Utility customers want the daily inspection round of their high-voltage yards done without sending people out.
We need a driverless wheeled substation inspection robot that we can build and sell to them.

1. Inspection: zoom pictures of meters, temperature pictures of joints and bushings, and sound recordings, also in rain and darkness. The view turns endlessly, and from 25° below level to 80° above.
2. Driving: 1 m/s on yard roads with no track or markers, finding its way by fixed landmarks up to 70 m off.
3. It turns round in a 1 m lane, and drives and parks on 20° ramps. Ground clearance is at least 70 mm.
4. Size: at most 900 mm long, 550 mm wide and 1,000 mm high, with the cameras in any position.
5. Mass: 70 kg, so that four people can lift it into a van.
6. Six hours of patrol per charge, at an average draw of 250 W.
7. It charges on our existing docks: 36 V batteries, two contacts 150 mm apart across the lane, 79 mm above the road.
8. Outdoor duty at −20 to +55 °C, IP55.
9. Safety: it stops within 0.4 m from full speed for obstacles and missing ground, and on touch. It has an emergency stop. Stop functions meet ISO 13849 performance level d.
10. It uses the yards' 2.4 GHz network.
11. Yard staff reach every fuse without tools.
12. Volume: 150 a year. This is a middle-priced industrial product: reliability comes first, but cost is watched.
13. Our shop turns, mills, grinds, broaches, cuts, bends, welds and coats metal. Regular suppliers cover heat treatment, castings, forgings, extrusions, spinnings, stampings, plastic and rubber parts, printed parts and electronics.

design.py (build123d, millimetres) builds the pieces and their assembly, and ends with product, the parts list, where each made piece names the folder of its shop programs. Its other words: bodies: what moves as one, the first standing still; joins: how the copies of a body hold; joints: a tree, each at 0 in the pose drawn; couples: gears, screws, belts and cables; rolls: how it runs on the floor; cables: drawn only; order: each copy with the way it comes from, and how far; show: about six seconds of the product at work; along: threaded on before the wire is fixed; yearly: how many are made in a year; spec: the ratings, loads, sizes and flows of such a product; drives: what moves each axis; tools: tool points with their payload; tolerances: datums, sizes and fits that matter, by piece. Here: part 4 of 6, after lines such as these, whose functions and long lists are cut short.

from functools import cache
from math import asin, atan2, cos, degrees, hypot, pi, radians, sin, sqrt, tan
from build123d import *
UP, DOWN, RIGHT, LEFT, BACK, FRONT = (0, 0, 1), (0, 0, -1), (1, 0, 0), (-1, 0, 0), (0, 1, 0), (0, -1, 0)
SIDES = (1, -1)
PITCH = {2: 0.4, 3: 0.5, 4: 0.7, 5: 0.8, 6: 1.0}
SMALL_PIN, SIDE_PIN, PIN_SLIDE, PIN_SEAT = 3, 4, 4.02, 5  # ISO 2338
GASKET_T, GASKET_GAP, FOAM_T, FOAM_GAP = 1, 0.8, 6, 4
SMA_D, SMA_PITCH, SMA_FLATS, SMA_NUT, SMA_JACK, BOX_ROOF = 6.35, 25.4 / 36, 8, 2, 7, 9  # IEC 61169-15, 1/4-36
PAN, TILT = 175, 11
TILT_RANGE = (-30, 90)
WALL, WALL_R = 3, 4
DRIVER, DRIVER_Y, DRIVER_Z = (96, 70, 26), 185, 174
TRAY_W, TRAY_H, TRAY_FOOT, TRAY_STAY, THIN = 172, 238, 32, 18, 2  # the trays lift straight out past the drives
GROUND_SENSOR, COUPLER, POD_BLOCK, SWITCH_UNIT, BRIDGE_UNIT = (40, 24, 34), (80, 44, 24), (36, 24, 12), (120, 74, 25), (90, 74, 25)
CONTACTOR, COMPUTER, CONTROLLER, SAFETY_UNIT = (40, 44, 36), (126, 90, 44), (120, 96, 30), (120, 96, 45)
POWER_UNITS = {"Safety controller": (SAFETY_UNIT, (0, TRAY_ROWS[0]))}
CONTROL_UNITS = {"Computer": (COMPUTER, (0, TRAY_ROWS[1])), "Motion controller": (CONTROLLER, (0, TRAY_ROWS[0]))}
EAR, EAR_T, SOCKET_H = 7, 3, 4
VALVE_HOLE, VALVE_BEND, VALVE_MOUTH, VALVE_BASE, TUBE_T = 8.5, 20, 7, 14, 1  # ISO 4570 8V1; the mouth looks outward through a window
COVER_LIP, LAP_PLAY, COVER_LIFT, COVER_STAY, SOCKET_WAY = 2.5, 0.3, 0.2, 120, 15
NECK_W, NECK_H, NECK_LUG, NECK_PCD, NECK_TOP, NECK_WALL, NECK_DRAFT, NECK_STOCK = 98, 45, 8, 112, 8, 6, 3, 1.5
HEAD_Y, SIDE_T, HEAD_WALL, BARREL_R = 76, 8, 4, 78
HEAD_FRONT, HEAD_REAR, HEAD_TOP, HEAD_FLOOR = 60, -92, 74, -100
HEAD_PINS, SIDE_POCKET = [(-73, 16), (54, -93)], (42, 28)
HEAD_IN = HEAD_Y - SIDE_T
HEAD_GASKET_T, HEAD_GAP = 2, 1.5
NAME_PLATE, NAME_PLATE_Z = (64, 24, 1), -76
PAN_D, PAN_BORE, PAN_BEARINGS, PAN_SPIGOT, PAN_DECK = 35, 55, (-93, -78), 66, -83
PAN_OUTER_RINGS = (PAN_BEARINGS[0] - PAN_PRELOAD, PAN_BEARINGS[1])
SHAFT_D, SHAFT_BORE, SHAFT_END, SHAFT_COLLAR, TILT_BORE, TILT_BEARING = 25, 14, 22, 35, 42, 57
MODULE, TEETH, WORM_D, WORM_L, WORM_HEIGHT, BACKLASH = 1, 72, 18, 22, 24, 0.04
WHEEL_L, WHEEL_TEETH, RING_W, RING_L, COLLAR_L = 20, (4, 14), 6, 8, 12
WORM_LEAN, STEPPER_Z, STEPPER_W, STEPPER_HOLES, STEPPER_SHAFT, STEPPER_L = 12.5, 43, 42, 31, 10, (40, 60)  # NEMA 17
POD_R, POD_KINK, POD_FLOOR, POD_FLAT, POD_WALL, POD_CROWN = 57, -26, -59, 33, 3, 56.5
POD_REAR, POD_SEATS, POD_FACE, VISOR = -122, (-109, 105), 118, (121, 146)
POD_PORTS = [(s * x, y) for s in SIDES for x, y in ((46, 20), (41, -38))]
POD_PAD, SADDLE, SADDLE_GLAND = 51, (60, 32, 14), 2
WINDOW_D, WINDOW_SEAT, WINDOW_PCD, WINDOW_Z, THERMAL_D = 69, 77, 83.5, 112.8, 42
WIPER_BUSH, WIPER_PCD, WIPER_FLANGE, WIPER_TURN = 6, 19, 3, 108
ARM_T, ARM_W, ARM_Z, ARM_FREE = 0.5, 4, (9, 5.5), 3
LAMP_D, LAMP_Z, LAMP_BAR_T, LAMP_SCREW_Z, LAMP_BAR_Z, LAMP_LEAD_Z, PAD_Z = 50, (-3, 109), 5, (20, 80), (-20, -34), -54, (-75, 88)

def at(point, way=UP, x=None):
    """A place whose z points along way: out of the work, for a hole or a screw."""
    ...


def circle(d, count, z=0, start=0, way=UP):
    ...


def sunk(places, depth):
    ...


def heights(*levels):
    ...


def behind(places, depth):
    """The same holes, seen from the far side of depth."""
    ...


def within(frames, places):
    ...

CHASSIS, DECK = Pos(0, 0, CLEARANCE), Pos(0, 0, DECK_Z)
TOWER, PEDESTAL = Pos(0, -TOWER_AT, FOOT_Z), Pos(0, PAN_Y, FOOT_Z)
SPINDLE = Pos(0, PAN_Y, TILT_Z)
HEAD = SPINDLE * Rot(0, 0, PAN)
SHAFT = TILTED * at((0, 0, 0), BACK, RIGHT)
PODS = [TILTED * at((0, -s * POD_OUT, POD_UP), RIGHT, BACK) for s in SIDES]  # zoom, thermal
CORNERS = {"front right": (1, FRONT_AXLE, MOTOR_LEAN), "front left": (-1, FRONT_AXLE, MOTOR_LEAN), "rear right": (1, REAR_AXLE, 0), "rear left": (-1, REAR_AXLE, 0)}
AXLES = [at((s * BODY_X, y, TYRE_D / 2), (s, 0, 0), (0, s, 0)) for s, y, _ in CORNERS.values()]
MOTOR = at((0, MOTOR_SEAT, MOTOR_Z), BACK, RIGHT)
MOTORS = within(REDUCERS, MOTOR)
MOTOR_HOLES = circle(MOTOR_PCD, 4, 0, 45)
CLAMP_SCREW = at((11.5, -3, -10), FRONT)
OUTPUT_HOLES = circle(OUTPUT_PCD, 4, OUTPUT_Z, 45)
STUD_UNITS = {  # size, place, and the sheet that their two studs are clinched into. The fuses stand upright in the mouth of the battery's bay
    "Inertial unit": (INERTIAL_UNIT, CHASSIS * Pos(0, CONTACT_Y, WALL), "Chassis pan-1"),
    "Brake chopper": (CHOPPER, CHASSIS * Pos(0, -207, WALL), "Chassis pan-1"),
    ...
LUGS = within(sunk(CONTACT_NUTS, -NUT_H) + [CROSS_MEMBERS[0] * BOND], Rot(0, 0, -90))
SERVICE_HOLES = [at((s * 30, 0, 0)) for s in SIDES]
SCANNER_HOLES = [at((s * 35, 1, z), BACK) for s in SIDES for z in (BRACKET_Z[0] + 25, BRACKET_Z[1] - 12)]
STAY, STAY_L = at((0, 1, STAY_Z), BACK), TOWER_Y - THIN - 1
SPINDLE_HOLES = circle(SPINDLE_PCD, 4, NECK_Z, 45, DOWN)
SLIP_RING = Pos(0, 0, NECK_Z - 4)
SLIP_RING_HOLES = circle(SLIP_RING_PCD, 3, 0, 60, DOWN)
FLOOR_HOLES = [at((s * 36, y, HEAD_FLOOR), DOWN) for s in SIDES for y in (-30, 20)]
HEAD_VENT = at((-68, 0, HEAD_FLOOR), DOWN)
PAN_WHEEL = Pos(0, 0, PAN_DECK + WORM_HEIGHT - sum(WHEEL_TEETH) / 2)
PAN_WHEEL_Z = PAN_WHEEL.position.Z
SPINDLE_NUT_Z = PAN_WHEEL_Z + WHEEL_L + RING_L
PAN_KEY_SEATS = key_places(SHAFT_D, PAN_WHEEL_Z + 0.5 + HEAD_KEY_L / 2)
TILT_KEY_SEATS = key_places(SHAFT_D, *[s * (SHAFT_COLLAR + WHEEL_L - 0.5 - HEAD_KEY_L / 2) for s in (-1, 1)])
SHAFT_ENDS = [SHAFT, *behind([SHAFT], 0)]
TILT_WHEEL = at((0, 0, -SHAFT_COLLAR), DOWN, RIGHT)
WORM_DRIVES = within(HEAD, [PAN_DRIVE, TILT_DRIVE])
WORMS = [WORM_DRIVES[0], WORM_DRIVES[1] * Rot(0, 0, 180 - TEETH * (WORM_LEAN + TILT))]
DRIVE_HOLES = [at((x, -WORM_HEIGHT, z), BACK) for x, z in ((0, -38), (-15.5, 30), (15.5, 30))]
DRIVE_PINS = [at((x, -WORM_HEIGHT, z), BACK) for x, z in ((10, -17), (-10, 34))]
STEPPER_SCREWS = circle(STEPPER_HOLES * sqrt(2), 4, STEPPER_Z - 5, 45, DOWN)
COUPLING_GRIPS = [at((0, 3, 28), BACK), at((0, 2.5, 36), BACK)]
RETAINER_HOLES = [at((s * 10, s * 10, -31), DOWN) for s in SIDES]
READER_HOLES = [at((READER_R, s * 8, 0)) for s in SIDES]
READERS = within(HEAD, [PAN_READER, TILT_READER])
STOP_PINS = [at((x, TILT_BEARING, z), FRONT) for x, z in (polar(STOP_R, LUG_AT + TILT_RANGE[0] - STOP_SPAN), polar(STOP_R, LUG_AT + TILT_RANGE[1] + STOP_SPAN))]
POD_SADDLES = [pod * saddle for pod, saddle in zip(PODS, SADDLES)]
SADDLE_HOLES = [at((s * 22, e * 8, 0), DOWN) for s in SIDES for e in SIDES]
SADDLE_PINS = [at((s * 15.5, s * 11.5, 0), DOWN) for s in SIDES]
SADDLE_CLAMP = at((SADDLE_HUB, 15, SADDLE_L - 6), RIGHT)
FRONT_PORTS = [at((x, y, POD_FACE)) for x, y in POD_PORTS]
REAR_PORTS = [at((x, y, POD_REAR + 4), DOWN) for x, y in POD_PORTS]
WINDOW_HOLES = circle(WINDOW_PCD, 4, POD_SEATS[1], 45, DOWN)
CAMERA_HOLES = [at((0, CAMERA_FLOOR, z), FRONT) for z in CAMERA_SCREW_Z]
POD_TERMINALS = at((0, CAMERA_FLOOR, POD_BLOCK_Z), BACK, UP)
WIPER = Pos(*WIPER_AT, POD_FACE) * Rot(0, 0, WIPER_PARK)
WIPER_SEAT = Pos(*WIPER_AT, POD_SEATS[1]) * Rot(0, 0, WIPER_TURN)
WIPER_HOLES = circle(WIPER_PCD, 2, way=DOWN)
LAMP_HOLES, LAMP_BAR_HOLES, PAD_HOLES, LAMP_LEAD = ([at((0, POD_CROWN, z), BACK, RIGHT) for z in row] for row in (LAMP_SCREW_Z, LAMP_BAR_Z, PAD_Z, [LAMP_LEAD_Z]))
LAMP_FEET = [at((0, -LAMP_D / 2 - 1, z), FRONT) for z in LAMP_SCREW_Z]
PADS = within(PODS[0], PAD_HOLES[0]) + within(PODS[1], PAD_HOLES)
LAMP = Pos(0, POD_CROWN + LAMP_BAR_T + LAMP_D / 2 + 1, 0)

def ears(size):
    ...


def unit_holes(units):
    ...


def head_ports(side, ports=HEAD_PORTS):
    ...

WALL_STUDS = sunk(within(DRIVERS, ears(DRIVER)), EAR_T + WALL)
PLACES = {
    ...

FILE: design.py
    "Spindle screw": sunk(within(SPINDLE, SPINDLE_HOLES), -NECK_TOP),
    "Slip ring": [SPINDLE * SLIP_RING],
    "Slip ring rotor": [SPINDLE * SLIP_RING],
    "Slip ring screw": sunk(within(SPINDLE * SLIP_RING, SLIP_RING_HOLES), -2),
    "Pan housing": [HEAD],
    "Floor screw, thread lock": within(HEAD, FLOOR_HOLES),
    "Pan bearing inner": within(SPINDLE, heights(*PAN_BEARINGS)),
    "Pan bearing outer": within(SPINDLE, heights(*PAN_OUTER_RINGS)),
    "Pan spacer": [SPINDLE * Pos(0, 0, PAN_BEARINGS[0] + 10)],
    "Pan outer spacer": [HEAD * Pos(0, 0, PAN_OUTER_RINGS[0] + 10)],
    "Pan circlip": [HEAD * Pos(0, 0, PAN_OUTER_RINGS[0] - 2.1)],
    "Pan seal": [HEAD * at((0, 0, HEAD_FLOOR + 4.5), DOWN)],
    "Pan locknut": [SPINDLE * Pos(0, 0, SPINDLE_NUT_Z)],
    # Worm drives and encoders: pan, then tilt
    "Worm wheel": [SPINDLE * PAN_WHEEL, SHAFT * TILT_WHEEL],
    "Head key": within(SPINDLE, PAN_KEY_SEATS) + within(SHAFT, TILT_KEY_SEATS),
    "Worm": WORMS,
    "Worm bracket": WORM_DRIVES,
    "Drive screw, thread lock": sunk(within(WORM_DRIVES, DRIVE_HOLES), -5),
    "Drive dowel": sunk(within(WORM_DRIVES, DRIVE_PINS), PIN_SEAT),
    "Thrust bearing inner": sunk(WORM_DRIVES, 31),
    "Thrust bearing outer": sunk(WORM_DRIVES, 31),
    "Worm bearing inner": sunk(WORM_DRIVES, -16),
    "Worm bearing outer": sunk(WORM_DRIVES, -16),
    "Worm shim": sunk(WORM_DRIVES, -21),
    "Bearing retainer": WORM_DRIVES,
    "Retainer screw": sunk(within(WORM_DRIVES, RETAINER_HOLES), -1.5),
    "Beam coupling": WORM_DRIVES,
    "Coupling set screw, thread lock": sunk(within(WORM_DRIVES, COUPLING_GRIPS), -5),
    "Stepper": sunk(WORM_DRIVES[:1], -STEPPER_Z),
    "Stepper rotor": sunk(WORM_DRIVES[:1], STEPPER_SHAFT - STEPPER_Z),
    "Long stepper": sunk(WORM_DRIVES[1:], -STEPPER_Z),
    "Long stepper rotor": sunk(WORM_DRIVES[1:], STEPPER_SHAFT - STEPPER_Z),
    "Stepper screw": within(WORM_DRIVES, STEPPER_SCREWS),
    "Encoder ring": [SPINDLE * Pos(0, 0, PAN_WHEEL_Z + WHEEL_L), SHAFT * at((0, 0, SHAFT_COLLAR + RING_L), DOWN, RIGHT)],
    "Encoder read head": READERS,
    "Pan encoder post": sunk(within(READERS[0], READER_HOLES), 35),
    "Tilt encoder post": sunk(within(READERS[1], READER_HOLES), 25),
    "Encoder screw": sunk(within(READERS, READER_HOLES), -6),
    # Head housing and tilt axis
    "Head shell": [HEAD],
    "Drive side plate": [HEAD],
    "Encoder side plate": [HEAD],
    "Head gasket": [HEAD * Pos(0, s * (HEAD_IN - HEAD_GAP / 2), 0) for s in SIDES],
    "Head limiter": sunk(within(HEAD, head_ports(1) + head_ports(-1)), SIDE_T + HEAD_GAP),
    "Side screw": sunk(within(HEAD, head_ports(1) + head_ports(-1)), 4.5),
    "Side dowel": sunk(within(HEAD, head_ports(1, HEAD_PINS) + head_ports(-1, HEAD_PINS)), SIDE_T + HEAD_GAP + 7),
    "Breather": [HEAD * HEAD_VENT],
    "Name plate": [HEAD * at((HEAD_FRONT, 0, NAME_PLATE_Z), RIGHT, BACK)],
    "Tilt shaft": [SHAFT],
    "Tilt bearing inner": sunk(SHAFT_ENDS, -TILT_BEARING),
    "Tilt bearing outer": sunk(SHAFT_ENDS, -TILT_BEARING),
    "Support washer": sunk(SHAFT_ENDS, 2 - TILT_BEARING),
    "Tilt seal": sunk(SHAFT_ENDS, -TILT_BEARING - 10),
    "V-ring": sunk(SHAFT_ENDS, -HEAD_Y),
    "Stop collar": [SHAFT * Pos(0, 0, SHAFT_COLLAR + RING_L)],
    "Stop pin": sunk(within(HEAD, STOP_PINS), 12),
    "Board shelf": [HEAD],
    # Pods: zoom, then thermal
    "Zoom tube": [PODS[0]],
    "Thermal tube": [PODS[1]],
    "Saddle": POD_SADDLES,
    "Saddle O-ring": sunk(POD_SADDLES, -0.6),
    "Saddle dowel": sunk(within(POD_SADDLES, SADDLE_PINS), PIN_SEAT),
    "Saddle screw, thread lock": sunk(within(POD_SADDLES, SADDLE_HOLES), POD_PAD - POD_R),
    "Saddle set screw, thread lock": within(POD_SADDLES, at((SHAFT_END / 2 + 18.5, 0, SADDLE[2] / 2), RIGHT)),
    "Saddle clamp screw, thread lock": within(POD_SADDLES, SADDLE_CLAMP),
    "Zoom cap": [PODS[0]],
    "Thermal cap": [PODS[1]],
    "Rear cap": PODS,
    "Pod gasket": within(PODS, heights(POD_SEATS[1] - GASKET_GAP, POD_SEATS[0] + GASKET_GAP - GASKET_T)),
    "Pod limiter": within(PODS, [Pos(x, y, z) for z in (POD_SEATS[1] - GASKET_GAP, POD_SEATS[0]) for x, y in POD_PORTS]),
    "Cap screw": within(PODS, sunk(FRONT_PORTS, 4) + sunk(REAR_PORTS, 1)),
    "Window O-ring": sunk(PODS, -WINDOW_Z - 2.6),
    "Zoom window": [PODS[0]],
    "Window bezel": [PODS[1]],
    "Thermal window": [PODS[1] * Pos(0, 0, POD_FACE - 5)],
    "Window ring": PODS,
    "Window heater": sunk(PODS, 0.5 - WINDOW_Z),
    "Desiccant": sunk(PODS, 5 - POD_SEATS[0]),
    "Camera tray": PODS,
    "Ring screw": within(PODS, sunk(WINDOW_HOLES[:2], -3) + sunk(WINDOW_HOLES[2:], -3 - THIN)),
    "Zoom camera": [PODS[0]],
    "Thermal camera": [PODS[1]],
    "Camera screw": sunk(within(PODS, CAMERA_HOLES), -THIN),
    "Pod terminal block": within(PODS, POD_TERMINALS),
    "Pod block nut": behind(within(PODS, within(POD_TERMINALS, ears(POD_BLOCK))), EAR_T + THIN),
    "Pod block screw": within(PODS, within(POD_TERMINALS, ears(POD_BLOCK))),
    "Wiper motor": [PODS[0] * WIPER_SEAT],
    "Wiper screw, thread lock": sunk(within(PODS[0] * WIPER_SEAT, WIPER_HOLES), -WIPER_FLANGE),
    "Wiper shaft": [PODS[0] * WIPER],
    "Wiper arm": [PODS[0] * WIPER],
    "Wiper nut, thread lock": [PODS[0] * WIPER * Pos(0, 0, ARM_Z[0] + ARM_T)],
    "Wiper blade": [PODS[0] * WIPER],
    "Lamp": [PODS[0] * LAMP],
    "Lamp bar": [PODS[0]],
    "Lamp screw": behind(within(PODS[0], LAMP_HOLES), 0),
    "Lamp bar screw, thread lock": sunk(within(PODS[0], LAMP_BAR_HOLES), -LAMP_BAR_T),
    "Pod grommet": [PODS[0] * LAMP_LEAD[0]],
    "Pod pad": PADS,
    "Pad screw, thread lock": sunk(PADS, -3),
}


def placed(name, piece):
    return [place * piece for place in PLACES[name]]


def copies(name, part=0, of=1):
    """The names of a piece's copies, or of one equal share of them."""
    share = len(PLACES[name]) // of
    return [f"{name}-{k + 1}" for k in range(part * share, (part + 1) * share)]


def shares(names, part=0, of=1):
    return [copy for name in names for copy in copies(name, part, of)]


def place_of(copy):
    name, _, number = copy.rpartition("-")
    return PLACES[name][int(number) - 1]


def point(place, x=0, y=0, z=0):
    return list((place * Pos(x, y, z)).position)


def toward(place, way=UP):
    return list((place * Pos(way)).position - place.position)


# ---------------------------------------------------------------- pieces

SHEET_ALLOY, BAR_ALLOY, EXTRUDED, CAST_ALLOY = "aluminium 5052-H32", "aluminium 6061-T6", "aluminium 6063-T6", "aluminium A356"
STAINLESS, ACETAL, EPDM, NBR = "stainless steel 304", "acetal (POM)", "rubber EPDM", "rubber NBR"
BLACK, BLUE, WHITE, CREAM = "#1e1f22 paint", "#5f86b5 paint", "#eef0f2 paint", "#eeeee4 paint"
WHITE_PLASTIC = "#eef0f2 plastic"
ANODISED, DARK_ANODISED, BRIGHT, RUBBER, PLASTIC = "anodised aluminium", "#1e1f22 anodised", "stainless steel", "black rubber", "black plastic"
REDUCER = "right-angle planetary reducer size 64, 40:1, flange output, 40 N m, 64 N m peak"
# Two brakes give 2 x 0.7 x 40 / 0.14 = 400 N, or 0.51 g, and the robot tips at 0.53 g. On 25 degrees the lower pair's 400 N and the 30 N
# that the unloaded upper tyres grip hold a pull of 333 N, a factor of 1.3.
WHEEL_MOTOR = "servo motor 36 V 200 W, 3000 rpm, 0.64 N m, with encoder and 0.7 N m brake"
STEPPER = "stepper motor NEMA 17 x 40, 24 V 1.2 A, 0.42 N m, shaft cut to 5 x 10"
LONG_STEPPER = "stepper motor NEMA 17 x 60, 24 V 1.8 A, 0.8 N m, shaft cut to 5 x 10"
WIPER_MOTOR = "wiper gear motor 12 mm, 24 V 1 W, 298:1, with encoder, park sensor, two-hole flange, sealed bush and M3 shaft end"
INNER_TUBE = "inner tube 280 x 65-203 with a stem bent 90 degrees"
CAPSULE = "capsule slip ring 22 mm, 18 ways of 2 A, with Ethernet"


def made(folder, material, finish):
    return {"folder": folder, "material": material, "finish": finish}


def bought(name, finish=None, grams=None, **more):
    return {word: value for word, value in dict(bought=name, finish=finish, grams=grams, **more).items() if value}


def threads(places, d, depth, male=False, pitch=None):
    return [{"male": male, "d": d, "pitch": pitch or PITCH[d], "from": point(p), "to": point(p, z=-depth)} for p in places]


def spacer_threads(m, long, stud):
    return threads([Location()], m, stud, male=True) + threads(heights(long), m, 12)


PANEL_THREAD = threads([Location()], 22, 12, male=True, pitch=1)
STEPPER_THREADS = threads(circle(STEPPER_HOLES * sqrt(2), 4, 0, 45, DOWN), 3, 4.5)
PIECES = {
    # Chassis
    "Chassis pan": made("chassis_pan", SHEET_ALLOY, BLACK),
    "Right wall": made("right_wall", SHEET_ALLOY, BLACK),
    "Left wall": made("left_wall", SHEET_ALLOY, BLACK),
    "Cross member": made("cross_member", SHEET_ALLOY, BLACK),
    "Battery tray": made("battery_tray", SHEET_ALLOY, BLACK),
    "Chassis frame": made("chassis_frame", SHEET_ALLOY, BLACK),
    "Stud": bought("STUD M4x12"),
    "Stud nut": bought("ISO10511 M4"),
    "Drain plug": bought("push-in one-way drain plug 11 x 3, IP66", RUBBER, 1, material=EPDM),
    "End rail": made("end_rail", EXTRUDED, DARK_ANODISED),
    "Side rail": made("side_rail", EXTRUDED, DARK_ANODISED),
    "Rail screw, thread lock": bought("ISO7380 M4x12", BRIGHT),
    # Bumpers
    "Front bumper": made("front_bumper", SHEET_ALLOY, BLACK),
    "Rear bumper": made("rear_bumper", SHEET_ALLOY, BLACK),
    "Front bumper rail": made("front_bumper_rail", EXTRUDED, BLACK),
    "Rear bumper rail": made("rear_bumper_rail", EXTRUDED, BLACK),
    "Front safety edge": bought("self-adhesive safety edge 20 x 8, monitored by 8k2, 24 V", RUBBER, 80, material=EPDM),
    "Rear safety edge": bought("self-adhesive safety edge 20 x 18, monitored by 8k2, 24 V", RUBBER, 120, material=EPDM),
    "Bumper nut": bought("CLINCH M6"),
    "Bumper screw": bought("ISO7380 M6x12", BRIGHT),
    "Wall grommet": bought("split sealing grommet 3.5 x 12 x 3", RUBBER, 1, material=EPDM),
    "Rail grommet": bought("split grommet 3.5 x 12 x 1.5", RUBBER, 1, material=EPDM),
    "Ground sensor": bought("time-of-flight obstacle and drop sensor, 100 degrees, 4 m, two switching fields in selectable sets, 24 V 1.5 W, IP67", PLASTIC, 55),
    "Sensor stud": bought("STUD M4x12", BLACK),
    "Sensor nut": bought("ISO10511 M4", BRIGHT),
    # Wheel drives
    "Reducer": bought(REDUCER, "blackened steel", 1300, threads=threads(within(MOTOR, MOTOR_HOLES), 5, 12)),
    "Reducer output": bought(REDUCER, "steel", 500, threads=threads(OUTPUT_HOLES, 5, 8)),
    "Reducer input": bought(REDUCER, "steel", 220, threads=threads(sunk([CLAMP_SCREW], 4), 4, 6)),
    "Clamp screw": bought("ISO4762 M4x10", BRIGHT),
    "Access plug": bought("blanking grommet 8 x 3", RUBBER, 1, material=EPDM),
    "Wheel motor": bought(WHEEL_MOTOR, BLACK, 1250),
    "Wheel motor rotor": bought(WHEEL_MOTOR, "steel", 160),
    "Motor screw": bought("ISO4762 M5x16", BRIGHT),
    "Reducer mount": made("reducer_mount", BAR_ALLOY, ANODISED),
    "Reducer screw": bought("ISO4762 M4x12", BRIGHT),
    "Coupling": made("coupling", "steel C45", "blackened steel"),
    "Coupling dowel": bought("ISO2338 5x12"),
    "Coupling screw, thread lock": bought("ISO4762 M5x20", "blackened steel"),
    "Axle housing": made("axle_housing", BAR_ALLOY, DARK_ANODISED),
    "Housing screw, thread lock": bought("ISO4762 M5x20", BRIGHT),
    "Housing O-ring": bought("ORING 89x1.5"),
    "Stub axle": made("stub_axle", "alloy steel 42CrMo4", "blackened steel"),
    "Axle bearing inner": bought("BEARING 6204"),
    "Axle bearing outer": bought("BEARING 6204"),
    "Axle circlip": bought("circlip DIN 472 47 x 1.75", "blackened steel", 7, material="spring steel", flexible=True),
    "Axle seal": bought("shaft seal DIN 3760 32 x 47 x 7", RUBBER, 9, material=NBR),
    "Axle key": bought("parallel key DIN 6885 A 6 x 6 x 20", "steel", 5),
    "Hub": made("hub", "aluminium 7075-T6", DARK_ANODISED),
    "Axle washer": bought("ISO7089 M16"),
    "Axle nut, thread lock": bought("ISO4035 M16x1.5"),
    "Rim": made("rim", CAST_ALLOY, "#d8d8d4 paint"),
    "Hub cap": made("hub_cap", BAR_ALLOY, ANODISED),
    "Tyre": bought("tube-type pneumatic tyre 280 x 65-203", RUBBER, 750, material="rubber NR"),
    "Inner tube": bought(INNER_TUBE, RUBBER, 115, material="rubber butyl"),
    "Tyre valve": bought(INNER_TUBE, "nickel", 10),
    "Wheel bolt, thread lock": bought("ISO4017 M6x20", BRIGHT),
    # Supply and control
    "Battery": bought("LiFePO4 battery 36 V 50 Ah in a metal case, self-heating from the charger, with BMS protection, thermistor, CAN charge gauge, switch input, plugs and straps", "#3a3f45 paint", 16000),
    "Floor nut": bought("CLINCH M5"),
    "Tie rod": bought("ROD M5x240"),
    "Battery bar": made("battery_bar", SHEET_ALLOY, "aluminium"),

    "Tie nut": bought("ISO7040 M5"),
    "Motor driver": bought("servo driver 24-60 V, 10 A, 20 A peak, CANopen, with STO, safely limited speed, direction locks, and a brake output on its own 24 V logic supply", DARK_ANODISED, 300),
    "Power tray": made("power_tray", SHEET_ALLOY, "aluminium"),
    "Control tray": made("control_tray", SHEET_ALLOY, "aluminium"),
    "Tray stay": bought("hexagon spacer M4 x 18, aluminium, tapped through", "aluminium", 1.5, threads=threads(heights(TRAY_STAY), 4, TRAY_STAY)),
    "Tray screw, thread lock": bought("ISO7380 M4x8", BRIGHT),
    "Converter 24 V": bought("DC-DC converter 36 V to 24 V 8 A", ANODISED, 170),
    "Converter 12 V": bought("DC-DC converter 36 V to 12 V 6 A", ANODISED, 150),
    "Contactor": bought("DC contactor 48 V 80 A, coil 24 V, with suppressor and mirror contact", PLASTIC, 180),
    "Brake chopper": bought("brake chopper, on at 45 V, with 4.7 ohm resistor, 100 W on a metal plate, and thermal cut-out", ANODISED, 300),
    "Safety controller": bought("safety controller 24 V 3 W, PL d: two-channel stop, docking, slope, 8k2 edge, field and reset inputs; instant and delayed outputs of 2 A", "#d8b820 plastic", 280),
    "Slope sensor": bought("two-channel inclination sensor, two axes, gyro-compensated, PL d, 24 V 1 W", PLASTIC, 80),
    "Main fuse": bought("fuse box 58 V with a 60 A maxi blade fuse and 15 A, 7.5 A and 3 A mini blade fuses", PLASTIC, 110),
    "Distribution block": bought("two-pole distribution block 100 A with five 15 A and one 2 A mini blade fuses, 58 V", PLASTIC, 150),
    "Computer": bought("fanless computer 15-36 V 20 W, six serial ports, USB", DARK_ANODISED, 800),
    "Motion controller": bought("motion controller 24 V 4 W with CAN, RS-485, ultrasonic and digital ports", "#8a8d90 paint", 280),
    "Ethernet switch": bought("five-port Ethernet switch 12 V 3 W, one port with PoE", "#8a8d90 paint", 200),
    "Wireless bridge": bought("802.11n wireless bridge 12 V 5 W, three antenna sockets", "#8a8d90 paint", 170),
    "Unit nut": bought("CLINCH M4"),
    "Unit screw": bought("ISO7380 M4x8", BRIGHT),
    "Unit stud": bought("STUD M4x12"),
    "Unit lock nut": bought("ISO10511 M4"),
    "Power board": made("power_board", "FR4", "green plastic"),
    "Head board": made("head_board", "FR4", "green plastic"),
    "Standoff": bought("STANDOFF M3x8"),
    "Board screw": bought("ISO7380 M3x6", BRIGHT),
    "Inertial unit": bought("inertial measuring unit 12 V 1 W", "#c0661e paint", 70),
    "Contact insulator": made("contact_insulator", ACETAL, PLASTIC),
    "Charging contact": made("charging_contact", "brass C360", "nickel"),
    "Insulator O-ring": bought("ORING 40x1.5"),
    "Contact O-ring": bought("ORING 20x1.5"),
    "Contact washer": bought("insulating washer DIN 9021 M6", "white plastic", 1, material="PA6-GF30"),
    "Contact wave washer": bought("DIN137 M6"),
    "Contact nut": bought("ISO4032 M6", "brass"),
    "Ring lug": bought("ring lug M6, tinned copper", "nickel", 2),
    "Lug nut": bought("ISO7040 M6"),
    "Bond stud": bought("STUD M6x15"),
    "Stop button": bought("emergency stop button 22 mm, two normally closed contacts, 24 V 3 A, IP65", "#b0202a plastic", 45, threads=PANEL_THREAD),
    "Key switch": bought("key switch 22 mm (off, on, reset, brake release), 48 V 1 A, IP65", PLASTIC, 55, threads=PANEL_THREAD),
    "Service box": bought("weatherproof charging socket box 48 V 10 A with latched lid", PLASTIC, 140, threads=threads(behind(SERVICE_HOLES, 0), 4, 10)),
    "Button O-ring": bought("ORING 25x1.5"),
    "Service O-ring": bought("ORING 68x1.5"),
    "Service screw": bought("ISO7380 M4x12", BRIGHT),
    "Panel nut": bought("panel nut M22 x 1", "nickel", 4, threads=threads([at((0, 0, 3))], 22, 3, pitch=1)),
    # Deck
    "Bay gasket": made("bay_gasket", "foam", RUBBER),
    "Bay limiter": bought("spacer sleeve 4.2 x 6 x 4", BRIGHT, 0.5),
    "Upper plate": made("upper_plate", SHEET_ALLOY, BLACK),
    "Deck bearer": made("deck_bearer", SHEET_ALLOY, BLACK),
    "Battery cover": made("battery_cover", SHEET_ALLOY, BLACK),
    "Cover stud": bought("STUD M4x12"),
    "Thumb screw": bought("knurled thumb screw DIN 464 M4 x 12, stainless, with a locking patch", BRIGHT, 8, threads=threads([Location()], 4, 12, male=True)),
    "Front deck grommet": bought("split multi-cable grommet 40 x 4 for leads with plugs, seven ways", RUBBER, 12, material=EPDM),
    "Rear deck grommet": bought("split multi-cable grommet 40 x 4 for leads with plugs, eight ways", RUBBER, 12, material=EPDM),
    "Inlet fan": bought("fan 70 x 15, blowing in, 12 V 4 W, 55 m3/h free, 100 Pa, with thermostat and frame seal, IP55", PLASTIC, 55),
    "Fan nut": bought("ISO10511 M4", BRIGHT),
    "Filter mat": bought("air filter mat, open-cell foam 30 ppi, strip 10 x 30", RUBBER, 6, material="foam"),
    "Outlet cowl": made("outlet_cowl", "PA12", BLACK),
    "Cowl screw, thread lock": bought("ISO7380 M4x8", BRIGHT),
    "Outlet gauze": bought("stainless wire mesh 0.5, 90 x 48, with a self-adhesive edge", BRIGHT, 4),
    "Bulkhead cleat": made("bulkhead_cleat", STAINLESS, BRIGHT),
    "Cleat screw, thread lock": bought("ISO7380 M4x8", BRIGHT),
    "Plate screw, thread lock": bought("ISO7380 M4x16", BRIGHT),
    "Plate dowel": bought("ISO2338 4x14", BRIGHT),
    "Bearer nut": bought("CLINCH M5"),
    "Lip nut": bought("CLINCH M4"),
    "Front hood": made("front_hood", SHEET_ALLOY, BLUE),
    "Rear hood": made("rear_hood", SHEET_ALLOY, BLUE),
    "Lid": made("lid", SHEET_ALLOY, BLUE),
    "Small lid cap": bought("snap-in blanking cap 22 mm", PLASTIC, 2, material="PP"),
    "Large lid cap": bought("snap-in blanking cap 30 mm", PLASTIC, 3, material="PP"),
    "Hood screw, thread lock": bought("ISO7380 M4x12", "black zinc flake"),
    "Handle": made("handle", STAINLESS, BRIGHT),
    "Handle screw, thread lock": bought("ISO7380 M5x16", BRIGHT),
    "Lift bracket": made("lift_bracket", EXTRUDED, DARK_ANODISED),
    "Lift nut": bought("CLINCH M5"),
    "Lift screw, thread lock": bought("ISO7380 M5x12", "black zinc flake"),
    "Star knob": bought("star knob 36 with an M5 x 12 stud", PLASTIC, 14, threads=threads([Location()], 5, 12, male=True)),
    "Tower foot": made("tower_foot", BAR_ALLOY, ANODISED),
    "Pedestal foot": made("pedestal_foot", BAR_ALLOY, ANODISED),
    "Foot screw": bought("ISO10642 M5x16", BRIGHT),
    "Foot dowel": bought("ISO2338 4x12", BRIGHT),
    "Deck box": made("deck_box", "PA12", BLACK),
    "Deck box nut": bought("CLINCH M4"),
    "Deck box screw, thread lock": bought("ISO4762 M4x12", BRIGHT),
    # Tower
    "Right cheek": made("right_cheek", BAR_ALLOY, "aluminium"),
    "Left cheek": made("left_cheek", BAR_ALLOY, "aluminium"),
    "Scanner bracket": made("scanner_bracket", SHEET_ALLOY, "aluminium"),
    "Mast screw": bought("ISO10642 M5x16", BRIGHT),
    "Bracket nut": bought("CLINCH M5"),
    "Laser scanner": bought("outdoor laser scanner 190 degrees, 80 m, 24 V 22 W, IP67", "#4a4a48 paint", 2600, threads=threads(sunk(SCANNER_HOLES, WALL), 5, 9) + threads(sunk([STAY], WALL), 4, 8)),
    "Scanner screw": bought("ISO7380 M5x10", BRIGHT),
    "Shell stay": bought("hexagon spacer M4 x 44, male and female", "nickel", 16, threads=spacer_threads(4, STAY_L, 9)),
    "Rear shell": made("rear_shell", SHEET_ALLOY, BLACK),
    "Front shell": made("front_shell", SHEET_ALLOY, BLACK),
    "Guard skirt": made("guard_skirt", SHEET_ALLOY, BLACK),
    "Guard crown": made("guard_crown", SHEET_ALLOY, BLACK),
    "Guard cap": made("guard_cap", SHEET_ALLOY, BLACK),
    "Guard brim": made("guard_brim", SHEET_ALLOY, BLACK),
    "Shell screw, thread lock": bought("ISO7380 M4x12", BRIGHT),
    "Status lamp": bought("LED dome indicator 22 mm, green, 24 V 1 W, with M8 socket, IP67", "#22b45a plastic", 40, threads=PANEL_THREAD),
    "Antenna box": made("antenna_box", "PA12", BLACK),
    "Box screw, thread lock": bought("ISO4762 M4x12", BRIGHT),
    "Antenna socket": bought("SMA bulkhead adapter, jack to jack, sealed", "nickel", 5, threads=threads(heights(8), SMA_D, 12, male=True, pitch=SMA_PITCH)),
    "Antenna nut": bought("SMA panel nut 1/4-36", "nickel", 0.5, threads=threads(heights(SMA_NUT), SMA_D, SMA_NUT, pitch=SMA_PITCH)),
    "Antenna": bought("whip antenna 2.4 GHz with an SMA plug in its base", BRIGHT, 35, threads=threads(heights(9), SMA_D, 6.5, pitch=SMA_PITCH)),
    "Microphone holder": made("microphone_holder", "PA12", BLACK),
    "Microphone": bought("outdoor USB microphone, bus-powered, 5 V 0.5 W, with M8 socket", BLACK, 180),
    "Shell grommet": bought("grommet 12 x 15 x 2", RUBBER, 1, material=EPDM),
    "Cheek grommet": bought("grommet 12 x 15 x 10", RUBBER, 1, material=EPDM),
    "Harness grommet": bought("grommet 21 x 25 x 3", RUBBER, 2, material=EPDM),
    "Holder nut": bought("CLINCH M4"),
    "Holder screw, thread lock": bought("ISO4762 M4x12", BRIGHT),
    # Pedestal
    "Column": made("column", EXTRUDED, ANODISED),
    "Pedestal top": made("pedestal_top", BAR_ALLOY, ANODISED),
    "Front cover": made("front_cover", "ASA", WHITE_PLASTIC),
    "Rear cover": made("rear_cover", "ASA", WHITE_PLASTIC),
    "Cover insert": bought("INSERT M4x8"),
    "Cover stay": bought("hexagon spacer M4 x 120, aluminium, male and female", "aluminium", 13, threads=spacer_threads(4, COVER_STAY, 7)),
    "Cover screw": bought("ISO7380 M4x12", BRIGHT),
    "Ultrasonic sensor": bought("ultrasonic sensor M22, 12 V 0.3 W, with M8 socket, IP67", BRIGHT, 20, threads=PANEL_THREAD),
    "Head coupler": bought("feed-through coupler for four angled M12 plugs a side, two of them Ethernet, IP67", PLASTIC, 120),
    "Coupler screw": bought("ISO7380 M4x8", BRIGHT),
    "Neck": made("neck", CAST_ALLOY, CREAM),
    "Neck screw": bought("ISO4762 M6x25", BRIGHT),
    "Neck nut": bought("ISO7040 M6", BRIGHT),
    # Pan axis
    "Pan spindle": made("pan_spindle", "stainless steel 303", BRIGHT),
    "Spindle screw": bought("ISO4762 M5x16", BRIGHT),
    "Slip ring": bought(CAPSULE, PLASTIC, 35),
    "Slip ring rotor": bought(CAPSULE, PLASTIC, 8),
    "Slip ring screw": bought("ISO7380 M3x6", BRIGHT),
    "Pan housing": made("pan_housing", BAR_ALLOY, DARK_ANODISED),
    "Floor screw, thread lock": bought("ISO7380 M5x16", BRIGHT),
    "Pan bearing inner": bought("ball bearing 6907-2RS 35 x 55 x 10", "steel", 25),
    "Pan bearing outer": bought("ball bearing 6907-2RS 35 x 55 x 10", "steel", 50),
    "Pan spacer": made("pan_spacer", BAR_ALLOY, "aluminium"),
    "Pan outer spacer": made("pan_outer_spacer", BAR_ALLOY, "aluminium"),
    "Pan circlip": bought("circlip DIN 472 55 x 2", "blackened steel", 9, material="spring steel", flexible=True),
    "Pan seal": bought("shaft seal DIN 3760 40 x 55 x 7", RUBBER, 11, material=NBR),
    "Pan locknut": bought("self-locking slotted nut KM5 M25 x 1.5", "steel", 25, threads=threads([at((0, 0, 7))], 25, 7, pitch=1.5)),
    # Worm drives and encoders: pan, then tilt
    "Worm wheel": bought("throated worm wheel GB/T 10085, module 1, 72 teeth, for a single-start worm of 18, bore 25 with keyway", "bronze", 340, material="phosphor bronze"),
    "Head key": bought("parallel key DIN 6885 A 6 x 6 x 25", "steel", 7),
    "Worm": made("worm", "alloy steel 42CrMo4", "steel"),
    "Worm bracket": made("worm_bracket", BAR_ALLOY, "aluminium"),
    "Drive screw, thread lock": bought("ISO4762 M4x12", BRIGHT),
    "Drive dowel": bought("ISO2338 3x10"),
    "Thrust bearing inner": bought("BEARING 608"),
    "Thrust bearing outer": bought("BEARING 608"),
    "Worm bearing inner": bought("BEARING 696"),
    "Worm bearing outer": bought("BEARING 696"),
    "Worm shim": bought("shim 12 x 15, 0.15 nominal, chosen to take up the end float", "steel", 0.1),
    "Bearing retainer": made("bearing_retainer", STAINLESS, BRIGHT),
    "Retainer screw": bought("ISO7380 M3x6", BRIGHT),
    "Beam coupling": bought("beam coupling 16 x 16, bores 5 and 6, for set screws", "aluminium", 8, threads=threads(sunk(COUPLING_GRIPS, -5), 3, 5)),
    "Coupling set screw, thread lock": bought("ISO4026 M3x5", BRIGHT),
    "Stepper": bought(STEPPER, BLACK, 280, threads=STEPPER_THREADS),
    "Stepper rotor": bought(STEPPER, "steel", 8),
    "Long stepper": bought(LONG_STEPPER, BLACK, 480, threads=STEPPER_THREADS),
    "Long stepper rotor": bought(LONG_STEPPER, "steel", 11),
    "Stepper screw": bought("ISO4762 M3x8", BRIGHT),
    "Encoder ring": bought("magnetic ring 25 x 44 on a keyed hub, for an absolute encoder", "steel", 45),
    "Encoder read head": bought("absolute encoder read head 17 bit, SSI, 3.3 V", PLASTIC, 8),
    "Pan encoder post": bought("hexagon spacer M3 x 35, male and female", "nickel", 7, threads=spacer_threads(3, 35, 4)),
    "Tilt encoder post": bought("hexagon spacer M3 x 25, male and female", "nickel", 5, threads=spacer_threads(3, 25, 4)),
    "Encoder screw": bought("ISO4762 M3x10", BRIGHT),
    # Head housing and tilt axis
    "Head shell": made("head_shell", EXTRUDED, CREAM),
    "Drive side plate": made("drive_side_plate", BAR_ALLOY, CREAM),
    "Encoder side plate": made("encoder_side_plate", BAR_ALLOY, CREAM),
    "Head gasket": made("head_gasket", EPDM, RUBBER),
    "Head limiter": bought("spacer ring 4.2 x 6 x 1.5", BRIGHT, 0.2),
    "Side screw": bought("ISO4762 M4x12", BRIGHT),
    "Side dowel": bought("ISO2338 4x12"),
    "Breather": bought("push-in membrane vent 11 x 4, IP67", RUBBER, 1, material=EPDM),
    "Name plate": made("name_plate", STAINLESS, BRIGHT),
    "Tilt shaft": made("tilt_shaft", "stainless steel 303", BRIGHT),
    "Tilt bearing inner": bought("ball bearing 6905-2RS 25 x 42 x 9", "steel", 14),
    "Tilt bearing outer": bought("ball bearing 6905-2RS 25 x 42 x 9", "steel", 28),
    "Support washer": bought("shim pack DIN 988 25 x 35, 2 nominal, chosen to take up the end float", "steel", 7),
    "Tilt seal": bought("shaft seal DIN 3760 25 x 37 x 7", RUBBER, 6, material=NBR),
    "V-ring": bought("V-ring seal VA 25", RUBBER, 2, material=NBR),
    "Stop collar": made("stop_collar", BAR_ALLOY, "aluminium"),
    "Stop pin": bought("ISO2338 6x24"),
    "Board shelf": made("board_shelf", SHEET_ALLOY, "aluminium"),
    # Pods: zoom, then thermal
    "Zoom tube": made("zoom_tube", EXTRUDED, CREAM),
    "Thermal tube": made("thermal_tube", EXTRUDED, CREAM),
    "Saddle": made("saddle", BAR_ALLOY, "aluminium"),
    "Saddle O-ring": bought("ORING 21.5x1.5"),
    "Saddle dowel": bought("ISO2338 3x10", BRIGHT),
    "Saddle screw, thread lock": bought("ISO7380 M4x12", BRIGHT),
    "Saddle set screw, thread lock": bought("ISO4026 M6x20", BRIGHT),
    "Saddle clamp screw, thread lock": bought("ISO4762 M5x30", BRIGHT),
    "Zoom cap": made("zoom_cap", BAR_ALLOY, CREAM),
    "Thermal cap": made("thermal_cap", BAR_ALLOY, CREAM),
    "Rear cap": made("rear_cap", BAR_ALLOY, CREAM),
    "Pod gasket": made("pod_gasket", EPDM, RUBBER),
    "Pod limiter": bought("spacer ring 3.2 x 5 x 0.8", BRIGHT, 0.1),
    "Cap screw": bought("ISO4762 M3x16", BRIGHT),
    "Window O-ring": bought("ORING 71x1.5"),
    "Zoom window": bought("stepped window 74 x 5.2, coated glass", "clear", 50, material="glass"),
    "Window bezel": made("window_bezel", BAR_ALLOY, DARK_ANODISED),
    "Thermal window": bought("germanium window 50 x 3", "chrome", 31),
    "Window ring": made("window_ring", ACETAL, PLASTIC),
    "Window heater": bought("self-adhesive PTC foil heater 54 x 66, 24 V 3 W, self-limiting at 40 C", "#b5651d plastic", 2),
    "Desiccant": bought("self-adhesive silica gel sachet 10 g", "white plastic", 11),
    "Camera tray": made("camera_tray", SHEET_ALLOY, "aluminium"),
    "Ring screw": bought("ISO4762 M3x10", BRIGHT),
    "Zoom camera": bought("30x zoom block camera 1080p, Ethernet, 12 V 5 W", BLACK, 380, threads=threads(CAMERA_HOLES, 4, 8)),
    "Thermal camera": bought("radiometric thermal camera 640 x 480, Ethernet, 12 V 4 W", BLACK, 420, threads=threads(CAMERA_HOLES, 4, 8)),
    "Camera screw": bought("ISO7380 M4x8", BRIGHT),
    "Pod terminal block": bought("plug-in terminal block, twelve ways on six keyed sockets", PLASTIC, 14),
    "Pod block nut": bought("CLINCH M4"),
    "Pod block screw": bought("ISO7380 M4x8", BRIGHT),
    "Wiper motor": bought(WIPER_MOTOR, "steel", 20),
    "Wiper screw, thread lock": bought("ISO4762 M3x10", BRIGHT),
    "Wiper shaft": bought(WIPER_MOTOR, "steel", 2, threads=threads(heights(ARM_Z[0] + 3.5), 3, 3.5, male=True)),
    "Wiper arm": {**made("wiper_arm", "stainless spring steel 301", BRIGHT), "flexible": True},
    "Wiper nut, thread lock": bought("DIN1587 M3", BRIGHT),
    "Wiper blade": bought("wiper blade 60 long, with spine and arm clip", RUBBER, 2, material=EPDM),
    "Lamp": bought("LED spot lamp 12 V 9 W, IP66", WHITE, 260, threads=threads(LAMP_FEET, 4, 9)),
    "Lamp bar": made("lamp_bar", BAR_ALLOY, CREAM),
    "Lamp screw": bought("ISO10642 M4x12", BRIGHT),
    "Lamp bar screw, thread lock": bought("ISO7380 M4x12", BRIGHT),
    "Pod grommet": bought("split sealing grommet 3.5 x 12 x 6", RUBBER, 1, material=EPDM),
    "Pod pad": made("pod_pad", SHEET_ALLOY, CREAM),
    "Pad screw, thread lock": bought("ISO10642 M3x8", BRIGHT),
}

# ---------------------------------------------------------------- bodies, joins, joints and drives

HEAD_AXES = ("pan", "tilt")
WORM_PARTS = ["Worm", "Thrust bearing inner", "Worm bearing inner", "Beam coupling", "Coupling set screw, thread lock"]
STEPPERS = [shares([name, f"{name} rotor"]) for name in ("Stepper", "Long stepper")]
WHEEL_PARTS = ["Reducer output", "Coupling", "Coupling dowel", "Coupling screw, thread lock", "Stub axle", "Axle bearing inner", "Axle key", "Hub", "Axle washer", "Axle nut, thread lock",
               "Rim", "Hub cap", "Tyre", "Inner tube", "Tyre valve", "Wheel bolt, thread lock"]
BODIES = {
    "frame": ["Chassis pan-1"],
    **{f"{corner} wheel": shares(WHEEL_PARTS, k, 4) for k, corner in enumerate(CORNERS)},
    **{f"{corner} rotor": shares(["Wheel motor rotor", "Reducer input", "Clamp screw"], k, 4) for k, corner in enumerate(CORNERS)},
    "head": shares(["Head shell", "Drive side plate", "Encoder side plate", "Head gasket", "Head limiter", "Side screw", "Pan housing", "Floor screw, thread lock", "Pan bearing outer", "Pan circlip",
                    "Pan outer spacer", "Pan seal", "Slip ring rotor", "Worm bracket", "Drive screw, thread lock", "Thrust bearing outer", "Worm bearing outer", "Worm shim", "Bearing retainer", "Retainer screw",
                    "Stepper", "Long stepper", "Stepper screw", "Encoder read head", "Pan encoder post", "Tilt encoder post", "Encoder screw", "Tilt bearing outer", "Tilt seal",
                    "Stop pin", "Board shelf", "Head board", "Side dowel", "Drive dowel", "Breather", "Name plate"]) + shares(["Standoff", "Board screw"], 1, 2),
    **{f"{axis} worm": shares(WORM_PARTS, k, 2) + STEPPERS[k][1:] for k, axis in enumerate(HEAD_AXES)},
    "pods": shares(["Tilt shaft", "Tilt bearing inner", "Support washer", "V-ring", "Stop collar", "Zoom tube", "Thermal tube", "Saddle", "Saddle O-ring", "Saddle screw, thread lock",
                    "Saddle set screw, thread lock", "Zoom cap", "Thermal cap", "Rear cap", "Pod gasket", "Pod limiter", "Cap screw", "Window O-ring", "Zoom window", "Window bezel",
                    "Thermal window", "Window ring", "Camera tray", "Ring screw", "Zoom camera", "Thermal camera", "Camera screw", "Wiper motor", "Lamp", "Lamp bar",
                    "Lamp screw", "Lamp bar screw, thread lock", "Pod grommet", "Pod pad", "Pad screw, thread lock", "Saddle dowel", "Saddle clamp screw, thread lock", "Window heater",
                    "Desiccant", "Pod terminal block", "Pod block nut", "Pod block screw", "Wiper screw, thread lock"]) + ["Worm wheel-2", "Encoder ring-2", "Head key-2", "Head key-3"],
    "wiper": shares(["Wiper shaft", "Wiper arm", "Wiper nut, thread lock", "Wiper blade"]),
}


def joined(how, parts, hosts):
    """Each host takes an equal share of the parts, in their order."""
    parts, hosts = (copies(x) if isinstance(x, str) else x for x in (parts, hosts))
    return [[part, hosts[k * len(hosts) // len(parts)], how] for k, part in enumerate(parts)]


POWER_EARS = len(unit_holes(POWER_UNITS))
WALLS = ["Right wall-1", "Left wall-1"]
SIDE_PLATES = ["Encoder side plate-1", "Drive side plate-1"]
CHASSIS_CLINCHES = [*joined("press", copies("Stud")[:len(WALL_STUDS)], WALLS * 2), *joined("press", "Lift nut", WALLS[::-1] + WALLS),
                    *joined("press", copies("Stud")[len(WALL_STUDS):] + shares(["Bumper nut", "Floor nut"]), "Chassis pan"),
                    *joined("press", "Unit stud", [sheet for *_, sheet in STUD_UNITS.values()]), *joined("press", "Bond stud", ["Cross member-1"])]
DECK_GROMMETS = ["Front deck grommet-1", "Rear deck grommet-1"]
# Neck, pan housing, saddles, cowls, wiper motor, tie rods and the heads of screws through an outer wall are set on flange sealant, which seals and doesn't join
JOINS = [
    # TIG seams; those of the column stop short of its corners
    *joined("weld", WALLS + ["Battery tray-1"], "Chassis pan"), *joined("weld", WALLS * 2, "Cross member"), *joined("weld", WALLS + ["Chassis pan-1"], "Chassis frame"),
    *joined("weld", "Front bumper rail", "Front bumper"), *joined("weld", "Rear bumper rail", "Rear bumper"), *joined("weld", "Deck bearer", "Upper plate"),
    *joined("weld", shares(["Guard cap", "Guard skirt"]), "Guard crown"), *joined("weld", "Guard brim", shares(["Guard skirt", "Guard crown"])),
    *joined("weld", ["Pedestal foot-1", "Pedestal top-1"], "Column"),
    # Studs, nuts and standoffs are clinched into the loose sheets, and the chassis' coat seals their heads; knurled inserts are melted in
    *CHASSIS_CLINCHES, *joined("press", "Sensor stud", shares(["Front bumper", "Rear bumper"])), *joined("press", "Pod block nut", "Camera tray"),
    *joined("press", "Bearer nut", "Deck bearer"), *joined("press", "Lip nut", "Deck bearer"), *joined("press", "Bracket nut", "Scanner bracket"),
    *joined("press", "Holder nut", "Rear shell"), *joined("press", "Standoff", ["Power tray-1", "Board shelf-1"]), *joined("press", "Cover insert", "Rear cover"),
    *joined("press", copies("Unit nut")[:POWER_EARS], "Power tray"), *joined("press", copies("Unit nut")[POWER_EARS:], "Control tray"),
    *joined("press", "Deck box nut", "Front hood"), *joined("press", "Cover stud", "Battery cover"),
    # Bearings (k5 journals), seals and pins (m6, with retaining compound) are drawn at their nominal sizes; tyres are seated by their air
    *joined("press", "Axle bearing inner", "Stub axle"), *joined("press", "Axle bearing outer", "Axle housing"), *joined("press", "Axle seal", "Axle housing"),
    *joined("press", "Hub cap", "Rim"), *joined("press", "Tyre", "Rim"),
    *joined("press", "Pan bearing inner", "Pan spindle"), *joined("press", "Pan seal", "Pan housing"),
    *joined("press", "Pan bearing outer", "Pan housing"),  # with retaining compound, which cures under the preload and keeps them fast in the warm housing
    *joined("press", shares(["Tilt bearing inner", "V-ring"]), "Tilt shaft"), ["Tilt bearing outer-2", "Drive side plate-1", "press"], *joined("press", "Tilt seal", SIDE_PLATES),
    *joined("press", "Thrust bearing inner", "Worm"), *joined("press", "Worm bearing inner", "Worm"),
    *joined("press", "Thrust bearing outer", "Worm bracket"), *joined("press", "Worm bearing outer", "Worm bracket"),
    *joined("press", "Stop pin", "Encoder side plate"), *joined("snap", shares(["Small lid cap", "Large lid cap"]), "Lid"),
    *joined("press", "Coupling dowel", "Reducer output"), *joined("press", "Side dowel", "Head shell"), *joined("press", "Saddle dowel", "Saddle"),
    *joined("press", "Drive dowel", ["Pan housing-1", "Drive side plate-1"]), *joined("press", "Plate dowel", "Chassis frame"),
    *joined("press", "Foot dowel", shares(["Tower foot", "Pedestal foot"])),
    *joined("press", "Bay limiter", "Bay gasket"), *joined("press", "Head limiter", "Head gasket"), *joined("press", "Pod limiter", "Pod gasket"),
    # Grommets, vent and drains are buttoned in and held by their grooves
    *joined("press", "Wall grommet", "Chassis pan"), *joined("press", DECK_GROMMETS, "Upper plate"), *joined("press", "Breather", "Head shell"),
    *joined("press", "Rail grommet", shares(["Front bumper rail", "Rear bumper rail"])),
    *joined("press", "Access plug", WALLS * 2), *joined("press", "Drain plug", "Chassis pan"),
    *joined("press", "Shell grommet", ["Rear shell-1", "Front hood-1"]), *joined("press", "Cheek grommet", ["Right cheek-1", "Left cheek-1"]),
    *joined("press", "Harness grommet", ["Deck bearer-1", "Column-1", "Column-1"]), *joined("press", "Pod grommet", "Zoom tube"),
    # Clamping hubs and the wiper blade's clip
    *joined("clamp", "Reducer input", "Wheel motor rotor"), *joined("clamp", "Saddle", "Tilt shaft"), *joined("clamp", "Wiper blade", "Wiper arm"),
    # Retaining compound takes the play out of the tilt shaft's keys; on the pan spindle the locknut does
    *joined("glue", ["Encoder ring-2", "Worm wheel-2"], "Tilt shaft"),
    # Each stem is vulcanised into its tube
    *joined("glue", "Tyre valve", "Inner tube"),
    # Adhesive tape and silicone
    *joined("glue", "Front safety edge", "Front bumper rail"), *joined("glue", "Rear safety edge", "Rear bumper rail"),
    *joined("glue", "Outlet gauze", "Upper plate"), *joined("glue", "Name plate", "Head shell"),
    *joined("glue", "Thermal window", "Window bezel"), *joined("glue", "Window heater", shares(["Zoom window", "Window bezel"])), *joined("glue", "Desiccant", "Rear cap"),
]


def hinge(name, on, moves, place, way, **more):
    return {"name": name, "type": "hinge", "on": on, "moves": moves, "at": point(place), "axis": list(way), **more}


JOINTS = [
    *[hinge(f"{corner} wheel", "frame", f"{corner} wheel", axle, RIGHT) for corner, axle in zip(CORNERS, AXLES)],
    *[hinge(f"{corner} rotor", "frame", f"{corner} rotor", motor, toward(motor)) for corner, motor in zip(CORNERS, MOTORS)],
    hinge("pan", "frame", "head", SPINDLE, UP),
    # The encoder ends the tilt's range; the stop pins stand OVERRUN beyond.
    hinge("tilt", "head", "pods", SHAFT, toward(SHAFT, DOWN), range=[limit - TILT for limit in TILT_RANGE]),
    *[hinge(f"{axis} worm", "head", f"{axis} worm", drive, toward(drive)) for axis, drive in zip(HEAD_AXES, WORM_DRIVES)],
    # The wiper finds its zero at its park sensor, and its encoder ends the stroke. The bridge holds a blocked blade to 0.06 A, about 0.15 N m.
    hinge("wiper", "pods", "wiper", PODS[0] * WIPER, toward(PODS[0], DOWN), range=[0, 90]),
]
COUPLES = [
    *[{"follows": f"{corner} rotor", "drive": f"{corner} wheel", "ratio": 40 * side, "between": shares(["Reducer input", "Reducer output"], k, 4), "unit": True}
      for k, (corner, (side, _, _)) in enumerate(CORNERS.items())],
    *[{"follows": f"{axis} worm", "drive": axis, "ratio": TEETH * way, "between": shares(["Worm", "Worm wheel"], k, 2)} for k, (axis, way) in enumerate(zip(HEAD_AXES, (1, -1)))],
]
DRIVES = [
    *[{"joint": f"{corner} wheel", "by": shares(["Wheel motor", "Wheel motor rotor"], k, 4), "rated": 24, "peak": 48, "speed": 450, "brake": True} for k, corner in enumerate(CORNERS)],
    {"joint": "pan", "by": STEPPERS[0], "rated": 5, "peak": 10, "speed": 60},
    {"joint": "tilt", "by": STEPPERS[1], "rated": 8, "peak": 10, "speed": 30},
    {"joint": "wiper", "by": ["Wiper motor-1", "Wiper shaft-1"], "rated": 0.1, "peak": 0.2, "speed": 120},
]


# ---------------------------------------------------------------- order of assembly

def put(parts, way=UP, travel=60):
    return {"put": parts if isinstance(parts, list) else [parts], "from": list(way), "travel": travel}


def lead(part, place, *moves):
    """A way out in several moves, given in that place's axes."""
    return {"put": [part], "path": [toward(place, move) for move in moves]}


def fit(parts, way=UP, travel=30):
    """Each copy comes along its own axis; those that come the same way go in one step."""
    steps = {}
    for part in copies(parts) if isinstance(parts, str) else parts:
        steps.setdefault(tuple(round(v, 6) for v in toward(place_of(part), way)), []).append(part)
    return [put(alike, direction, travel) for direction, alike in steps.items()]


def stack(names, part=0, of=1, way=UP, travel=60):
    """Pieces one after the other, each along its own axis."""
    return [step for name in names for copy in [copies(name, part, of)] for step in fit(copy, way, travel)]


def bearing(name, k, way=UP, travel=60):
    return fit([f"{name} inner-{k + 1}", f"{name} outer-{k + 1}"], way, travel)[0]


def group(name, *steps):
    return {"group": name, "steps": list(steps)}


def gasket(kind, k=0, of=1):
    """The group of a gasket with its limiters pushed in."""
    return group(f"{kind} gasket {k + 1}", put(f"{kind} gasket-{k + 1}"), *fit(copies(f"{kind} limiter", k, of)))


def chassis_steps():
    for sheet in ["Chassis pan-1", *WALLS, *copies("Cross member")]:
        parts = [part for part, host, _ in CHASSIS_CLINCHES if host == sheet]
        yield group(sheet, put(sheet), *fit([part for part in parts if "nut" in part]), *fit([part for part in parts if "nut" not in part], DOWN))
    yield group("chassis", put("@Chassis pan-1"), put("Battery tray-1", UP, 260), put("@Right wall-1", RIGHT), put("@Left wall-1", LEFT),
                put("@Cross member-1", UP, 160), put("@Cross member-2", UP, 160), put("Chassis frame-1"))
    yield put("@chassis")
    yield from fit("Plate dowel") + fit("Drain plug") + fit("End rail", BACK) + fit("Side rail", BACK) + fit("Rail screw, thread lock") + fit("Tray stay")
    yield from stack(["Insulator O-ring", "Contact insulator", "Contact O-ring", "Charging contact"], way=DOWN)
    yield from stack(["Contact washer", "Contact wave washer", "Contact nut"])
    yield from [lead(copy, CHASSIS, toward(place, (0, 0, 20)), (0, 20, 0), (0, 0, 260)) for copy, place in zip(copies("Ring lug"), LUGS)]
    yield from fit("Lug nut")  # each lug is clamped metal to metal
    yield from stack(["Button O-ring", "Stop button", "Key switch", "Service O-ring", "Service box", "Service screw"]) + fit(copies("Panel nut")[:2], UP, 45)


def tray_steps():
    yield group("power tray", put("Power tray-1"), *fit(copies("Standoff", 0, 2), DOWN), *fit(copies("Unit nut")[:POWER_EARS]), *fit(shares(POWER_UNITS)),
                *fit(copies("Unit screw")[:POWER_EARS]), *fit("Power board"), *fit(copies("Board screw", 0, 2)))
    yield group("control tray", put("Control tray-1"), *fit(copies("Unit nut")[POWER_EARS:]), *fit(shares(CONTROL_UNITS)), *fit(copies("Unit screw")[POWER_EARS:]))
    yield put("@power tray", UP, 260)
    yield put("@control tray", UP, 260)
    yield from fit(copies("Stud nut")[len(WALL_STUDS):], UP, 260) + fit("Tray screw, thread lock", UP, 70)


def drive_steps(k):
    """The reducer is lowered in behind the wall; the axle unit comes from outside and clamps the wall between them."""
    side, y, _ = list(CORNERS.values())[k]
    yield group(f"reducer {k + 1}", put(shares(["Reducer", "Reducer output", "Reducer input"], k, 4)), *stack(["Coupling dowel", "Coupling", "Coupling screw, thread lock", "Reducer mount"], k, 4),
                *fit(copies("Reducer screw", k, 4), UP, 120))
    yield lead(f"@reducer {k + 1}", CHASSIS, (-side * 10, 0, 0), (0, (DRIVER_Y if y > 0 else -DRIVER_Y) - y, 0), (0, 0, 140), (-side * 9, 0, 0), (0, 0, 150))
    yield group(f"axle {k + 1}", put(f"Stub axle-{k + 1}"), bearing("Axle bearing", 2 * k, DOWN), bearing("Axle bearing", 2 * k + 1), *fit(copies("Axle key", k, 4)))
    yield group(f"axle unit {k + 1}", put(f"Axle housing-{k + 1}"), put(f"@axle {k + 1}", (side, 0, 0), 90), *stack(["Axle circlip", "Axle seal"], k, 4),
                *stack(["Housing O-ring"], k, 4, DOWN))
    yield put(f"@axle unit {k + 1}", (side, 0, 0))
    yield from stack(["Housing screw, thread lock", "Hub", "Axle washer", "Axle nut, thread lock"], k, 4)


def bay_steps():
    for k, (name, (_, place, _)) in enumerate(STUD_UNITS.items()):
        for part in [f"{name}-1", *copies("Unit lock nut", k, len(STUD_UNITS))]:
            yield lead(part, CHASSIS, toward(place, (0, 0, CONTACTOR[2])), (-place.position.X / 8, 0, 1), (0, 0, 230))
    for k, driver in enumerate(PLACES["Motor driver"]):
        yield lead(f"Motor driver-{k + 1}", driver, (0, 0, 20), (160, 0, 0))
        yield from fit(copies("Stud nut")[2 * k:2 * k + 2], UP, 50)
    for k in range(len(CORNERS)):
        yield from fit(shares(["Wheel motor", "Wheel motor rotor"], k, 4), UP, 190) + fit(copies("Motor screw", k, 4), UP, 160) + fit(copies("Clamp screw", k, 4), UP, 130)
    yield from fit("Access plug")
    yield from stack(["Battery", "Tie rod", "Battery bar", "Tie nut"], travel=260)
    for k, (end, way) in enumerate((("Front", FRONT), ("Rear", BACK))):
        yield group(f"{end} bumper", put(f"{end} bumper-1"), *stack(["Sensor stud"], k, 2, DOWN), put(f"{end} bumper rail-1", DOWN), put(f"{end} safety edge-1", way),
                    *stack(["Rail grommet"], k, 2, travel=25), *stack(["Ground sensor", "Sensor nut"], k, 2))
        yield put(f"@{end} bumper", way)
    yield from fit("Bumper screw") + fit("Wall grommet")
    for k, (side, _, _) in enumerate(CORNERS.values()):  # the tube is tucked in and the tyre levered over the flange, one bead after the other
        valve = PLACES["Tyre valve"][k]
        swing = {"at": point(valve, VALVE_BEND), "axis": toward(valve, BACK), "angle": 90}
        yield group(f"wheel {k + 1}", put(f"Rim-{k + 1}"), {**lead(f"Tyre valve-{k + 1}", valve, (0, 0, 40)), "turn": swing}, *stack(["Inner tube", "Tyre", "Hub cap"], k, 4, travel=80))
        yield put(f"@wheel {k + 1}", (side, 0, 0), 90)
    yield from fit("Wheel bolt, thread lock")


def handle_steps(k):
    return stack(["Lift bracket"], k, 2, DOWN) + stack(["Handle", "Handle screw, thread lock"], k, 2)


def deck_steps():
    """The harness is plugged in the open bays. Its leads for tower and pedestal are passed up through plates and hoods, and each is plugged into its unit as that is fitted."""
    yield gasket("Bay")
    yield put("@Bay gasket 1")
    for k, bearer in enumerate(copies("Deck bearer")):
        yield group(bearer, put(bearer), *stack(["Bearer nut", "Lip nut"], k, 4, travel=30))
    for k, grommet in enumerate(DECK_GROMMETS):
        yield group(f"upper plate {k + 1}", put(f"Upper plate-{k + 1}"), *[put(f"@{bearer}") for bearer in copies("Deck bearer", k, 2)], put(grommet, DOWN),
                    put(f"Outlet gauze-{k + 1}", DOWN), *stack(["Outlet cowl", "Cowl screw, thread lock", "Bulkhead cleat", "Cleat screw, thread lock"], k, 2))
        yield put(f"@upper plate {k + 1}")
    yield from fit("Plate screw, thread lock", travel=20) + fit(["Harness grommet-1"])
    yield group("battery cover", put("Battery cover-1"), *fit("Cover stud", DOWN), *stack(["Inlet fan", "Fan nut"]))
    yield lead("@battery cover", DECK, (0, 0, 20), (400, 0, 0))
    yield from fit("Thumb screw")
    yield group("front hood", put("Front hood-1"), *fit("Deck box nut"), *fit(["Shell grommet-2"]), *handle_steps(0))
    yield group("rear hood", put("Rear hood-1"), *handle_steps(1))
    yield put("@front hood", UP, 100)
    yield put("@rear hood", UP, 100)
    yield from fit("Hood screw, thread lock") + fit("Lift screw, thread lock")


def tower_steps():
    screws = copies("Shell screw, thread lock")
    yield group("mast", put("Scanner bracket-1"), *fit("Bracket nut"), put("Right cheek-1", RIGHT), put("Left cheek-1", LEFT), put("Tower foot-1", DOWN),
                *fit("Mast screw"), *fit("Cheek grommet"), *fit(copies("Foot dowel", 0, 2)))
    yield put("@mast")
    yield from fit(copies("Foot screw", 0, 2))
    yield put("Laser scanner-1", FRONT)
    yield from fit("Scanner screw") + fit("Shell stay")
    yield group("front shell", put("Front shell-1"), *fit("Status lamp"), *fit(["Panel nut-3"]))
    yield group("rear shell", put("Rear shell-1"), *fit("Holder nut"), *fit(["Shell grommet-1"]))
    yield put("@front shell", FRONT)
    yield put("@rear shell", BACK)
    yield from fit(screws[:6] + screws[-1:])
    yield from [put("Microphone holder-1", BACK), put("Microphone-1"), put("Microphone holder-2"), *fit("Holder screw, thread lock")]
    yield group("guard", put("Guard skirt-1"), put("Guard crown-1"), put("Guard brim-1", FRONT, 120), put("Guard brim-2", FRONT, 120), put("Guard cap-1"))
    yield put("@guard", FRONT, 170)
    yield from fit(screws[6:-1])
    for k, side in enumerate(SIDES):
        yield group(f"antenna box {k + 1}", put(f"Antenna box-{k + 1}"), lead(f"Antenna socket-{k + 1}", TOWER, (0, 0, -20), (-side * 40, 0, 0)),
                    *stack(["Antenna nut", "Antenna"], k, 3))
        yield put(f"@antenna box {k + 1}", (side, 0, 0))
    yield from fit("Box screw, thread lock", UP, 60)
    yield group("deck box", put("Deck box-1"), put("Antenna socket-3", DOWN, 100), *stack(["Antenna nut", "Antenna"], 2, 3))
    yield put("@deck box")
    yield from fit("Deck box screw, thread lock", UP, 60)


def pedestal_steps():
    """The head's nuts are driven through the foot plate; the head is turned fore and aft for the foot's screws, and is plugged at the coupler."""
    yield group("column", *stack(["Pedestal foot", "Column", "Pedestal top"]), *fit(copies("Foot dowel", 1, 2)), *fit(copies("Harness grommet")[1:]),
                put("@head"), *fit("Neck nut", UP, 150), *stack(["Head coupler", "Coupler screw"]))
    yield put("@column")
    yield from fit(copies("Foot screw", 1, 2))
    yield group("rear cover", put("Rear cover-1"), *fit("Cover insert"), *fit("Cover stay"), *fit("Ultrasonic sensor"), *fit(copies("Panel nut")[3:]))
    # The covers slide in just clear of the foot plate; their gate marks settle in one of its holes.
    yield lead("@rear cover", PEDESTAL, (0, 0, COVER_LIFT), (0, 90, 0))
    yield lead("Front cover-1", PEDESTAL, (0, 0, COVER_LIFT), (0, -80, 0))
    yield from fit("Cover screw")
